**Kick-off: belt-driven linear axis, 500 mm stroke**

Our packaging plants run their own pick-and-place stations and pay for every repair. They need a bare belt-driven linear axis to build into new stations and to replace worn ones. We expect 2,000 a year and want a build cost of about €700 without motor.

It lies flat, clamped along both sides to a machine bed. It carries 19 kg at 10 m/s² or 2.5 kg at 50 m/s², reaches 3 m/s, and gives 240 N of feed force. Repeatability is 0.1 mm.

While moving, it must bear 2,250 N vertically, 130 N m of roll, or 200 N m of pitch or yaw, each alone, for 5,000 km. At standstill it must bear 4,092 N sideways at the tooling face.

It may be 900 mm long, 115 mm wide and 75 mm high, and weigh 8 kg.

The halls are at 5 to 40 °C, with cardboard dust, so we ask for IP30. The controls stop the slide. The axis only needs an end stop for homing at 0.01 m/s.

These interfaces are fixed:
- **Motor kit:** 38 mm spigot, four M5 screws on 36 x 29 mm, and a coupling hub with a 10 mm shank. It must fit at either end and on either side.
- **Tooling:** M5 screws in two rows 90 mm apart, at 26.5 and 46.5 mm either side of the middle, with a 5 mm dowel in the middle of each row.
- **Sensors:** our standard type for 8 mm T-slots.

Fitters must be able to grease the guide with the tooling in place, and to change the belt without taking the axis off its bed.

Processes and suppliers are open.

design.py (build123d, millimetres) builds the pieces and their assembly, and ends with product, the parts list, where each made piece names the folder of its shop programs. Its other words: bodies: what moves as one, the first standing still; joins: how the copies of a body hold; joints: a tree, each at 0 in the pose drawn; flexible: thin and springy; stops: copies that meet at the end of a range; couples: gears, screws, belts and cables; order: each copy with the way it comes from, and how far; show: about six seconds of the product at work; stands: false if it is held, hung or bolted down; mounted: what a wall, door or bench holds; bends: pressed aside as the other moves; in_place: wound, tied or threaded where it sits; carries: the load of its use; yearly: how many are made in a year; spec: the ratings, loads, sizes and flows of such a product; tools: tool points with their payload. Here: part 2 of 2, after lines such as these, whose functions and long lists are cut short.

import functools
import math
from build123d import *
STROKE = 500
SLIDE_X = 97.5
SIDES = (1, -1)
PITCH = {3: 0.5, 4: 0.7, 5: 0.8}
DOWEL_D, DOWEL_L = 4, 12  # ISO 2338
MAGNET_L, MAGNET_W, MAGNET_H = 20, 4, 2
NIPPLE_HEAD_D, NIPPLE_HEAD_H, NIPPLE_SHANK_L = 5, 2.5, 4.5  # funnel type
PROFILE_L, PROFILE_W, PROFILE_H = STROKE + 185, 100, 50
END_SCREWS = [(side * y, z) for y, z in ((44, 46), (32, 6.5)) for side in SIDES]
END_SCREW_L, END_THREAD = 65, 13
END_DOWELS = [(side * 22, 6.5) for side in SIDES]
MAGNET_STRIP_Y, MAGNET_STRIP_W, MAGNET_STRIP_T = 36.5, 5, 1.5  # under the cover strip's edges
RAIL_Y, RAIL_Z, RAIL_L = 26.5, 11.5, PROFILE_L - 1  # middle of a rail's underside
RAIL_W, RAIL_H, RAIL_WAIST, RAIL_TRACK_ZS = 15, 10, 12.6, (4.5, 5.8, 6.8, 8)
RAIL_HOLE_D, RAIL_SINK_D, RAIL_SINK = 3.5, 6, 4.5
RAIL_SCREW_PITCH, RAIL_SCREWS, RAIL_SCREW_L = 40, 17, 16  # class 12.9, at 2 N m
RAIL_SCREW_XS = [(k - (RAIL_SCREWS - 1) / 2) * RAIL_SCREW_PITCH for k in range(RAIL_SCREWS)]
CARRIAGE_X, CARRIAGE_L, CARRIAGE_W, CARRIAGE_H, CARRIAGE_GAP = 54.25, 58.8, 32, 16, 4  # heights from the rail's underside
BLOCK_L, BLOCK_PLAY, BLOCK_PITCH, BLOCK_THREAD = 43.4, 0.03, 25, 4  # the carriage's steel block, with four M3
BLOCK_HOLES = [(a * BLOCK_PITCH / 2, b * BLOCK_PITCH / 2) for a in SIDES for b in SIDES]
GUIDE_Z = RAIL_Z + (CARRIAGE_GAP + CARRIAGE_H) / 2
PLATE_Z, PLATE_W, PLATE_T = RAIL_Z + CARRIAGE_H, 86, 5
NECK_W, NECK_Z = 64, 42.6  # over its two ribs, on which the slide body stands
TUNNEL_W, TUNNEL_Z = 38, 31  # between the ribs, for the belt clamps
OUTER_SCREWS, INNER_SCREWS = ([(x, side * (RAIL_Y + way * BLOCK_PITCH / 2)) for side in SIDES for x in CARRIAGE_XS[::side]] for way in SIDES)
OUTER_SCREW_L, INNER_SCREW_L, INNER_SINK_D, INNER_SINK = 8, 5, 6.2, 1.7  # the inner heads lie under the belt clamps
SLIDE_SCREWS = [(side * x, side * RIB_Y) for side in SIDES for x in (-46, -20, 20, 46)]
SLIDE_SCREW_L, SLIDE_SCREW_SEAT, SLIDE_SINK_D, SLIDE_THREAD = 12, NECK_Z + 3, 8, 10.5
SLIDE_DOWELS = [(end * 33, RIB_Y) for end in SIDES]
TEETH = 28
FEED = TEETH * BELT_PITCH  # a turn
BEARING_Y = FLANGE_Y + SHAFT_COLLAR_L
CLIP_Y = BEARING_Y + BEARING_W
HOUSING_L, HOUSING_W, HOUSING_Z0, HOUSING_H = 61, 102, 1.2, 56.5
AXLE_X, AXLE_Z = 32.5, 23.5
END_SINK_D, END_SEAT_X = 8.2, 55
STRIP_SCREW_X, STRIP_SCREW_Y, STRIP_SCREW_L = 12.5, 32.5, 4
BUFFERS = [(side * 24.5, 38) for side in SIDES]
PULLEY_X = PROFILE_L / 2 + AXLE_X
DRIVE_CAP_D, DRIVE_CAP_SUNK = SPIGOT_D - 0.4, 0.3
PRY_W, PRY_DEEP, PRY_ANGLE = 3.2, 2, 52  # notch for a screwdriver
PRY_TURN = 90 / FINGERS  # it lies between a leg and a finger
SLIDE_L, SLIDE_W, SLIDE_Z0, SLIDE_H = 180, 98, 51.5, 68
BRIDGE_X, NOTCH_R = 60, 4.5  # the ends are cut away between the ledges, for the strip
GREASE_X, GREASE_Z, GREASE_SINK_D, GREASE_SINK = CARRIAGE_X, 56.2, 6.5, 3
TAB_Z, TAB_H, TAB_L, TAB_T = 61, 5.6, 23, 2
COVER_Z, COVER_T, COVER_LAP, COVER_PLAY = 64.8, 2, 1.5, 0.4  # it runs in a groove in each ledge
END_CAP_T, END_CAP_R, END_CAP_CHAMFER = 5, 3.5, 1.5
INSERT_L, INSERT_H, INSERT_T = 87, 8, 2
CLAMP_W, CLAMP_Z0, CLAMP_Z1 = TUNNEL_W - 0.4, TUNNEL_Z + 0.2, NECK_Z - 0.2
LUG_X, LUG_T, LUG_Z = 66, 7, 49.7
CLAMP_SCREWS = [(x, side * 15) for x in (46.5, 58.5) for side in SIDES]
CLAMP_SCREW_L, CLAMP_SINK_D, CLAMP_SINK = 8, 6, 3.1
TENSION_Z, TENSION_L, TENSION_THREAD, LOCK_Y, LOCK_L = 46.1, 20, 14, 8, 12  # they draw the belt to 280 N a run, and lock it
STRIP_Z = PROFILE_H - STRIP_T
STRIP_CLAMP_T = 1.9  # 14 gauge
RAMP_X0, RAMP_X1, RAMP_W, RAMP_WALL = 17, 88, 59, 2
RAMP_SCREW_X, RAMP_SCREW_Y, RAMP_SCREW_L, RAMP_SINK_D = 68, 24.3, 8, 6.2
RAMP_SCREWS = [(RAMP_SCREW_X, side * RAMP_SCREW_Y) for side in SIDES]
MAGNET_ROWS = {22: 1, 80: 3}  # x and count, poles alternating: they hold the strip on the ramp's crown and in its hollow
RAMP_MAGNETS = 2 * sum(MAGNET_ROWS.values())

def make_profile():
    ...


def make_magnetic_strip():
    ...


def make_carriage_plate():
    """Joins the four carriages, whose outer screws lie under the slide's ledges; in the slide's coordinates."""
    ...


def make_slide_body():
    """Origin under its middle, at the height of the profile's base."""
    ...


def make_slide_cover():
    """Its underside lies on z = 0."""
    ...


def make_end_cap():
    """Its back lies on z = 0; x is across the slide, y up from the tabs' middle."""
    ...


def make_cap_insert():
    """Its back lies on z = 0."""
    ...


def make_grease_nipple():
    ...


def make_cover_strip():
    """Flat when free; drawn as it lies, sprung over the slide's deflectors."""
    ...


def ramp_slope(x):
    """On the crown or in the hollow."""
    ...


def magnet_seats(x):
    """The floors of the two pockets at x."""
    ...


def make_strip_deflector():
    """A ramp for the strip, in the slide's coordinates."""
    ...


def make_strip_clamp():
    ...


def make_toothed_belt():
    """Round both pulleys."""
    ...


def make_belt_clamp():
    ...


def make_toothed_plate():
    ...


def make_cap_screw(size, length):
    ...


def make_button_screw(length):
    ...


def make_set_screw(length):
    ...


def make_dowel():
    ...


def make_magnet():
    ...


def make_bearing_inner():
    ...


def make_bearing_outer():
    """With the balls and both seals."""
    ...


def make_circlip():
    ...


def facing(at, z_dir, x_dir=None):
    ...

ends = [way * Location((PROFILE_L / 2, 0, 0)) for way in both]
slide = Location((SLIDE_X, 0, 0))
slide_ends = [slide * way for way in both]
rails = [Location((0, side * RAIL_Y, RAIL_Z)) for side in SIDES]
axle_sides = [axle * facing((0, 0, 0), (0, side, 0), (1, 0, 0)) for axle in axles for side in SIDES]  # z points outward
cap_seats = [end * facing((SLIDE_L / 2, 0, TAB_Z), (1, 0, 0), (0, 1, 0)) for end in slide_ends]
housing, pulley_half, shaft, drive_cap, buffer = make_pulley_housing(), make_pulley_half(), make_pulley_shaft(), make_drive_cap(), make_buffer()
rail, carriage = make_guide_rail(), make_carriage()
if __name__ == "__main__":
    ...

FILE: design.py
    belt_clamp, toothed_plate, deflector, end_cap, insert = make_belt_clamp(), make_toothed_plate(), make_strip_deflector(), make_end_cap(), make_cap_insert()
    strip_clamp, magnet_strip, magnet, nipple, dowel = make_strip_clamp(), make_magnetic_strip(), make_magnet(), make_grease_nipple(), make_dowel()
    inner_ring, outer_ring, circlip = make_bearing_inner(), make_bearing_outer(), make_circlip()
    end_screw, rail_screw, slide_screw = make_cap_screw(4, END_SCREW_L), make_cap_screw(3, RAIL_SCREW_L), make_cap_screw(4, SLIDE_SCREW_L)
    outer_screw, inner_screw = make_cap_screw(3, OUTER_SCREW_L), make_button_screw(INNER_SCREW_L)
    clamp_screw, tension_screw = make_cap_screw(3, CLAMP_SCREW_L), make_cap_screw(4, TENSION_L)
    ramp_screw, lock_screw, strip_screw = make_button_screw(RAMP_SCREW_L), make_set_screw(LOCK_L), make_set_screw(STRIP_SCREW_L)

    assembly = Compound(children=[
        Location() * make_profile(),  # Profile-1
        *[place * rail for place in rails],  # Guide rail
        *[place * Location((x, 0, RAIL_H - RAIL_SINK)) * rail_screw for place in rails for x in RAIL_SCREW_XS],  # Rail screw
        *[Location((0, side * MAGNET_STRIP_Y, STRIP_Z)) * magnet_strip for side in SIDES],  # Magnetic strip
        *[end * housing for end in ends],  # Pulley housing
        *[end * facing((-DOWEL_L / 2, y, z), (1, 0, 0)) * dowel for end in ends for y, z in END_DOWELS],  # Housing dowel
        *[end * facing((END_SEAT_X, y, z), (1, 0, 0)) * end_screw for end in ends for y, z in END_SCREWS],  # Housing screw
        *[end * facing((0, y, z), (-1, 0, 0)) * buffer for end in ends for y, z in BUFFERS],  # Buffer
        *[place * Rotation(0, 0, side * 180 / TEETH) * pulley_half for place, side in zip(axle_sides, 2 * SIDES)],  # Pulley half
        *[place * shaft for place in axle_sides[::2]],  # Pulley shaft
        *[place * Location((0, 0, BEARING_Y)) * inner_ring for place in axle_sides],  # Bearing inner ring
        *[place * Location((0, 0, BEARING_Y)) * outer_ring for place in axle_sides],  # Bearing outer ring
        *[place * Location((0, 0, CLIP_Y + 0.05)) * circlip for place in axle_sides],  # Circlip
        *[place * Location((0, 0, HOUSING_W / 2 - DRIVE_CAP_SUNK), (0, 0, PRY_ANGLE - PRY_TURN)) * drive_cap for place in axle_sides],  # Drive cap
        Location((0, 0, AXLE_Z)) * make_toothed_belt(),  # Toothed belt-1
        Location() * make_cover_strip(),  # Cover strip-1
        *[end * Location((0, 0, PROFILE_H)) * strip_clamp for end in ends],  # Strip clamp
        *[end * Location((STRIP_SCREW_X, side * STRIP_SCREW_Y, PROFILE_H + STRIP_CLAMP_T + STRIP_SCREW_L)) * strip_screw for end in ends for side in SIDES],  # Strip screw
        slide * make_slide_body(),  # Slide body-1
        slide * make_carriage_plate(),  # Carriage plate-1
        *[place * end * Location((CARRIAGE_X, 0, 0)) * carriage for place in rails for end in slide_ends],  # Carriage
        *[slide * Location((x, y, PLATE_Z + PLATE_T)) * outer_screw for x, y in OUTER_SCREWS],  # Outer carriage screw
        *[slide * Location((x, y, TUNNEL_Z - INNER_SINK)) * inner_screw for x, y in INNER_SCREWS],  # Inner carriage screw
        *[slide * Location((x, y, NECK_Z - DOWEL_L / 2)) * dowel for x, y in SLIDE_DOWELS],  # Carriage dowel
        *[slide * Location((x, y, SLIDE_SCREW_SEAT)) * slide_screw for x, y in SLIDE_SCREWS],  # Carriage screw
        *[end * facing((GREASE_X, side * (SLIDE_W / 2 - GREASE_SINK), GREASE_Z), (0, side, 0)) * nipple for end in slide_ends for side in SIDES],  # Grease nipple
        *[end * belt_clamp for end in slide_ends],  # Belt clamp
        *[end * toothed_plate for end in slide_ends],  # Toothed plate
        *[end * Location((x, y, CLAMP_Z1 - CLAMP_SINK)) * clamp_screw for end in slide_ends for x, y in CLAMP_SCREWS],  # Clamp screw
        *[end * facing((LUG_X + LUG_T, 0, TENSION_Z), (1, 0, 0)) * tension_screw for end in slide_ends],  # Tension screw
        *[end * facing((BRIDGE_X + LOCK_L, side * LOCK_Y, TENSION_Z), (1, 0, 0)) * lock_screw for end in slide_ends for side in SIDES],  # Lock screw
        *[end * deflector for end in slide_ends],  # Strip deflector
        *[end * seat * Location(((k - (count - 1) / 2) * MAGNET_W, 0, 0)) * magnet for end in slide_ends for x, count in MAGNET_ROWS.items() for k in range(count) for seat in magnet_seats(x)],  # Deflector magnet
        *[end * Location((x, y, NECK_Z + RAMP_WALL)) * ramp_screw for end in slide_ends for x, y in RAMP_SCREWS],  # Deflector screw
        slide * Location((0, 0, COVER_Z)) * make_slide_cover(),  # Slide cover-1
        *[seat * end_cap for seat in cap_seats],  # End cap
        *[seat * Location((0, 0, END_CAP_T - INSERT_T)) * insert for seat in cap_seats],  # Cap insert
    ])


def copies(name, count, first=1):
    return [f"{name}-{k}" for k in range(first, first + count)]


def made(name, material, finish, **more):
    return {name: {"folder": name.lower().replace(" ", "_"), "material": material, "finish": finish, **more}}


def thread(d, start, end):
    return {"male": False, "d": d, "pitch": PITCH[d], "from": list(start), "to": list(end)}


def put(names, way, travel):
    return {"put": [names] if isinstance(names, str) else names, "from": list(way), "travel": travel}


def housing_steps(k):
    """Pulley k, 0 or 1, goes into its housing through the belt's pocket; its shaft is pressed in against a sleeve in the far bore."""
    sides = [(2 * k + 1 + i, (0, side, 0)) for i, side in enumerate(SIDES)]
    inward = (-SIDES[k], 0, 0)
    steps = [{"put": [f"Pulley housing-{k + 1}"]}, {"group": f"pulley {k + 1}", "steps": [{"put": [f"Pulley half-{2 * k + 2}"]}, put(f"Pulley half-{2 * k + 1}", (0, 1, 0), 10)]},
             put(f"@pulley {k + 1}", inward, HOUSING_L), put(f"Pulley shaft-{k + 1}", (0, 1, 0), HOUSING_W)]
    for n, out in sides:
        steps += [put([f"Bearing inner ring-{n}", f"Bearing outer ring-{n}"], out, 40), put(f"Circlip-{n}", out, 30)]
    return [*steps, put(copies("Buffer", 2, 2 * k + 1), inward, 10)]


def deflector_steps(k):
    ways = [(SIDES[k] * math.sin(ramp_slope(x)), 0, math.cos(ramp_slope(x))) for x, count in MAGNET_ROWS.items() for _ in range(count)]
    return [{"put": [f"Strip deflector-{k + 1}"]}, *[put(copies("Deflector magnet", 2, RAMP_MAGNETS * k + 2 * n + 1), way, 5) for n, way in enumerate(ways)]]


def pulley_body(k):
    return [f"Pulley shaft-{k + 1}", *copies("Pulley half", 2, 2 * k + 1), *copies("Bearing inner ring", 2, 2 * k + 1)]


ABOVE, BELOW = (0, 0, 1), (0, 0, -1)
ENDS = [(k, (end, 0, 0)) for k, end in enumerate(SIDES)]
TRAVEL = [-STROKE / 2 - SLIDE_X, STROKE / 2 - SLIDE_X]
TURNS = [360 * way / FEED for way in TRAVEL]
SLIDE_COPIES = {"Slide body": 1, "Carriage plate": 1, "Carriage": 4, "Outer carriage screw": 8, "Inner carriage screw": 8, "Carriage dowel": 2, "Carriage screw": 8,
                "Grease nipple": 4, "Belt clamp": 2, "Toothed plate": 2, "Clamp screw": 8, "Tension screw": 2, "Lock screw": 4, "Strip deflector": 2, "Deflector magnet": 2 * RAMP_MAGNETS, "Deflector screw": 4,
                "Slide cover": 1, "End cap": 2, "Cap insert": 2}
ANODISED = "#dcdddf anodised aluminium"
GUIDE = f"profile rail and carriage miniature 15, long, {RAIL_L} long, 6.37 kN, light preload, greased from above"

# The axis is sold bare: motor, brake, encoder, sensors and their cables are the user's, so it has no drives and no circuit.
product = {
    "name": "Toothed belt axis, wide, size 100",
    "yearly": 2000,
    "pieces": {
        **made("Profile", "aluminium 6063-T6", ANODISED, threads=[thread(4, (end * PROFILE_L / 2, y, z), (end * (PROFILE_L / 2 - END_THREAD), y, z)) for end in SIDES for y, z in END_SCREWS]),
        **made("Pulley housing", "aluminium A356", "#d8d9db paint"),
        **made("Carriage plate", "aluminium 6063-T6", "aluminium"),
        **made("Slide body", "aluminium 6063-T6", "#e6e7e8 anodised aluminium"),
        **made("Slide cover", "ABS", "#353535 plastic"),
        **made("End cap", "ABS", "#353535 plastic"),
        **made("Cap insert", "ABS", "#1f7fc4 plastic"),
        **made("Strip deflector", "PA6", "white plastic"),
        **made("Cover strip", "stainless steel 430", "stainless steel", flexible=True),  # ferritic, for the magnets: hard-rolled spring strip 1.4016 +C850 to EN 10151
        **made("Strip clamp", "steel DC01", "blackened steel"),
        **made("Pulley half", "sintered stainless steel", "stainless steel"),
        **made("Pulley shaft", "stainless steel 303", "stainless steel"),
        **made("Belt clamp", "aluminium 6063-T6", "aluminium"),
        **made("Toothed plate", "aluminium 6063-T6", "aluminium"),
        **made("Drive cap", "PP", "#303030 plastic"),
        **made("Buffer", "rubber NBR", "black rubber"),
        "Guide rail": {"bought": GUIDE, "material": "bearing steel", "finish": "ground steel", "grams": round(1.06 * RAIL_L)},
        "Carriage": {"bought": GUIDE, "material": "bearing steel", "finish": "ground steel", "grams": 92,
                     "threads": [thread(3, (x, y, CARRIAGE_H), (x, y, CARRIAGE_H - BLOCK_THREAD)) for x, y in BLOCK_HOLES]},
        "Toothed belt": {"bought": "timing belt round-tooth 3 mm, 25 wide, open, 1503 long, polyurethane with steel cords", "material": "rubber", "finish": "black rubber", "grams": 95, "flexible": True},
        "Magnetic strip": {"bought": "flexible ferrite magnet strip 5 x 1.5, 684 long", "material": "rubber", "finish": "black rubber", "grams": 19},
        "Grease nipple": {"bought": "funnel grease nipple M3 with hexagon socket", "material": "stainless steel", "finish": "stainless steel", "grams": 0.5,
                          "threads": [{**thread(3, (0, 0, 0), (0, 0, -NIPPLE_SHANK_L)), "male": True}]},
        "Circlip": {"bought": "bore circlip DIN 472 28 x 1.2, groove 29.4 x 1.3", "material": "spring steel", "finish": "blackened spring steel", "grams": 1.8},
        "Bearing inner ring": {"bought": "BEARING 6902"},
        "Bearing outer ring": {"bought": "BEARING 6902"},
        "Deflector magnet": {"bought": f"neodymium block magnet N45 {MAGNET_L} x {MAGNET_W} x {MAGNET_H}, epoxy coated", "material": "steel", "finish": "black plastic", "grams": 1.2},
        "Housing dowel": {"bought": f"ISO2338 {DOWEL_D}x{DOWEL_L}"},
        "Carriage dowel": {"bought": f"ISO2338 {DOWEL_D}x{DOWEL_L}"},
        "Housing screw": {"bought": f"ISO4762 M4x{END_SCREW_L}", "finish": "stainless steel"},
        "Rail screw": {"bought": f"ISO4762 M3x{RAIL_SCREW_L}"},
        "Outer carriage screw": {"bought": f"ISO4762 M3x{OUTER_SCREW_L}"},
        "Inner carriage screw": {"bought": f"ISO7380 M3x{INNER_SCREW_L}"},
        "Carriage screw": {"bought": f"ISO4762 M4x{SLIDE_SCREW_L}"},
        "Clamp screw": {"bought": f"ISO4762 M3x{CLAMP_SCREW_L}"},
        "Tension screw": {"bought": f"ISO4762 M4x{TENSION_L}"},
        "Lock screw": {"bought": f"ISO4026 M4x{LOCK_L}"},
        "Deflector screw": {"bought": f"ISO7380 M3x{RAMP_SCREW_L}"},
        "Strip screw": {"bought": f"ISO4026 M4x{STRIP_SCREW_L}", "finish": "blackened steel"},
    },
    "bodies": {
        "frame": ["Profile-1"],
        "slide": [name for piece, count in SLIDE_COPIES.items() for name in copies(piece, count)],
        "drive pulley": pulley_body(0),
        "idler pulley": pulley_body(1),
    },
    # Screws, set screws and nipples go in with medium threadlocker, which no join names
    "joins": [
        *[[name, "Profile-1", "glue"] for name in copies("Magnetic strip", 2)],
        *[["Cover strip-1", name, "magnet"] for name in copies("Magnetic strip", 2)],
        *[[name, "Profile-1", "press"] for name in copies("Housing dowel", 4)],
        *[[f"{piece}-{n + 1}", f"{host}-{n // 2 + 1}", how] for n in range(4) for piece, host, how in (
            ("Buffer", "Pulley housing", "press"), ("Drive cap", "Pulley housing", "snap"), ("Circlip", "Pulley housing", "snap"), ("Bearing inner ring", "Pulley shaft", "press"),
            ("Pulley half", "Pulley shaft", "press"))],
        *[[name, "Carriage plate-1", "press"] for name in copies("Carriage dowel", 2)],
        *[[name, f"Strip deflector-{k + 1}", "glue"] for k in (0, 1) for name in copies("Deflector magnet", RAMP_MAGNETS, RAMP_MAGNETS * k + 1)],
        *[[name, "Slide body-1", "snap"] for name in copies("End cap", 2)],
        *[[f"Cap insert-{n}", f"End cap-{n}", "glue"] for n in (1, 2)],
    ],
    "joints": [
        {"name": "travel", "type": "slide", "on": "frame", "moves": "slide", "at": [SLIDE_X, 0, GUIDE_Z], "axis": [1, 0, 0], "range": TRAVEL},
        {"name": "drive", "type": "hinge", "on": "frame", "moves": "drive pulley", "at": [PULLEY_X, 0, AXLE_Z], "axis": [0, 1, 0], "range": TURNS},
        {"name": "idler", "type": "hinge", "on": "frame", "moves": "idler pulley", "at": [-PULLEY_X, 0, AXLE_Z], "axis": [0, 1, 0]},
    ],
    "stops": [{"joint": "travel", "at": TRAVEL[1], "between": ["Carriage plate-1", "Buffer-1"]}, {"joint": "travel", "at": TRAVEL[0], "between": ["Carriage plate-1", "Buffer-3"]}],
    "couples": [
        {"follows": "travel", "drive": "drive", "ratio": FEED / 360, "between": ["Pulley half-1", "Toothed plate-1"], "belt": "Toothed belt-1"},
        {"follows": "idler", "drive": "travel", "ratio": 360 / FEED, "between": ["Toothed plate-2", "Pulley half-3"], "belt": "Toothed belt-1"},
    ],
    "bends": [["Cover strip-1", name] for name in copies("Strip deflector", 2)],
    "tools": [{"on": "Slide body-1", "at": [SLIDE_X, 0, SLIDE_H], "payload_kg": 19}],
    "order": [
        {"put": ["Profile-1"]},
        *[{"put": [f"Guide rail-{k + 1}"], "path": [[0, 0, RAIL_H / 2], [0, -side * RAIL_W, 0], [0, 0, PROFILE_H]]} for k, side in enumerate(SIDES)],
        put(copies("Rail screw", 2 * RAIL_SCREWS), ABOVE, PROFILE_H),  # those of the second rail are tightened once the carriages have run along it
        put(copies("Magnetic strip", 2), ABOVE, 5),
        *[put(copies("Housing dowel", 2, 2 * k + 1), out, 10) for k, out in ENDS],
        {"group": "carriages", "steps": [
            {"put": ["Carriage plate-1"]},
            put(copies("Carriage dowel", 2), ABOVE, 10),
            put(copies("Carriage", 4), BELOW, 10),  # on their dummy rails
            put(copies("Outer carriage screw", 8) + copies("Inner carriage screw", 8), ABOVE, 20)]},
        put("@carriages", (1, 0, 0), PROFILE_L / 2 - SLIDE_X + SLIDE_L),
        *[step for k, out in ENDS for step in (
            {"group": f"end {k + 1}", "steps": housing_steps(k)}, put(f"@end {k + 1}", out, 20), put(copies("Housing screw", 4, 4 * k + 1), out, END_SCREW_L + 5))],
        put(copies("Toothed plate", 2), ABOVE, 25),
        {"put": ["Toothed belt-1"], "in_place": "threaded"},
        *[step for k, out in ENDS for step in (
            {"group": f"clamp {k + 1}", "steps": [{"put": [f"Belt clamp-{k + 1}"]}, put(copies("Lock screw", 2, 2 * k + 1), out, 15)]},
            put(f"@clamp {k + 1}", ABOVE, 20), put(copies("Clamp screw", 4, 4 * k + 1), ABOVE, 20))],
        {"group": "slide", "steps": [{"put": ["Slide body-1"]}, put(["Grease nipple-1", "Grease nipple-4"], (0, 1, 0), 10), put(["Grease nipple-2", "Grease nipple-3"], (0, -1, 0), 10)]},
        put("@slide", ABOVE, 20),
        put(copies("Carriage screw", 8), ABOVE, SLIDE_SCREW_L + 20),
        *[step for k, out in ENDS for step in (
            put(f"Tension screw-{k + 1}", out, TENSION_L + 5),
            {"group": f"deflector {k + 1}", "steps": deflector_steps(k)},
            put(f"@deflector {k + 1}", ABOVE, 25), put(copies("Deflector screw", 2, 2 * k + 1), ABOVE, 25))],
        put("Cover strip-1", ABOVE, 25),  # bowed, so that its ends slip into the housings' mouths
        *[step for k, out in ENDS for step in (put(f"Strip clamp-{k + 1}", (-out[0], 0, 0), 25), put(copies("Strip screw", 2, 2 * k + 1), ABOVE, 8))],
        put("Slide cover-1", (-1, 0, 0), SLIDE_L + 5),
        *[step for k, out in ENDS for step in (put(f"End cap-{k + 1}", out, TAB_L + 5), put(f"Cap insert-{k + 1}", out, 8))],
        put(["Drive cap-1", "Drive cap-3"], (0, 1, 0), 15),
        put(["Drive cap-2", "Drive cap-4"], (0, -1, 0), 15),
    ],
    "show": [{"move": {"drive": TURNS[1]}, "seconds": 1.2}, {"move": {"drive": TURNS[0]}, "seconds": 2.6}, {"move": {"drive": 0}, "seconds": 2}],
    "carries": [{"on": ["Slide body-1"], "newtons": 2250}],
    "stands": False,
    "mounted": ["Profile-1"],
    "spec": {
        "size": [PROFILE_L + 2 * HOUSING_L, HOUSING_W, SLIDE_H],
        "grams": 3864 + 5.5 * STROKE,
        "work": [{"drive": "drive", "by": "motor", "out": "travel", "travel": STROKE, "newtons": 240, "rated": 3200}],  # rated: the most that the user's motor may give, as the axis has none
        "loads": [{"joint": "drive", "newton_metres": 3.2}, {"on": "Slide body-1", "newtons": 4092, "way": [0, 1, 0], "at": [SLIDE_X, 0, SLIDE_H]}],
        "mates": [["Slide body-1", "M5"], ["Pulley housing-1", "M5"]],
    },
}
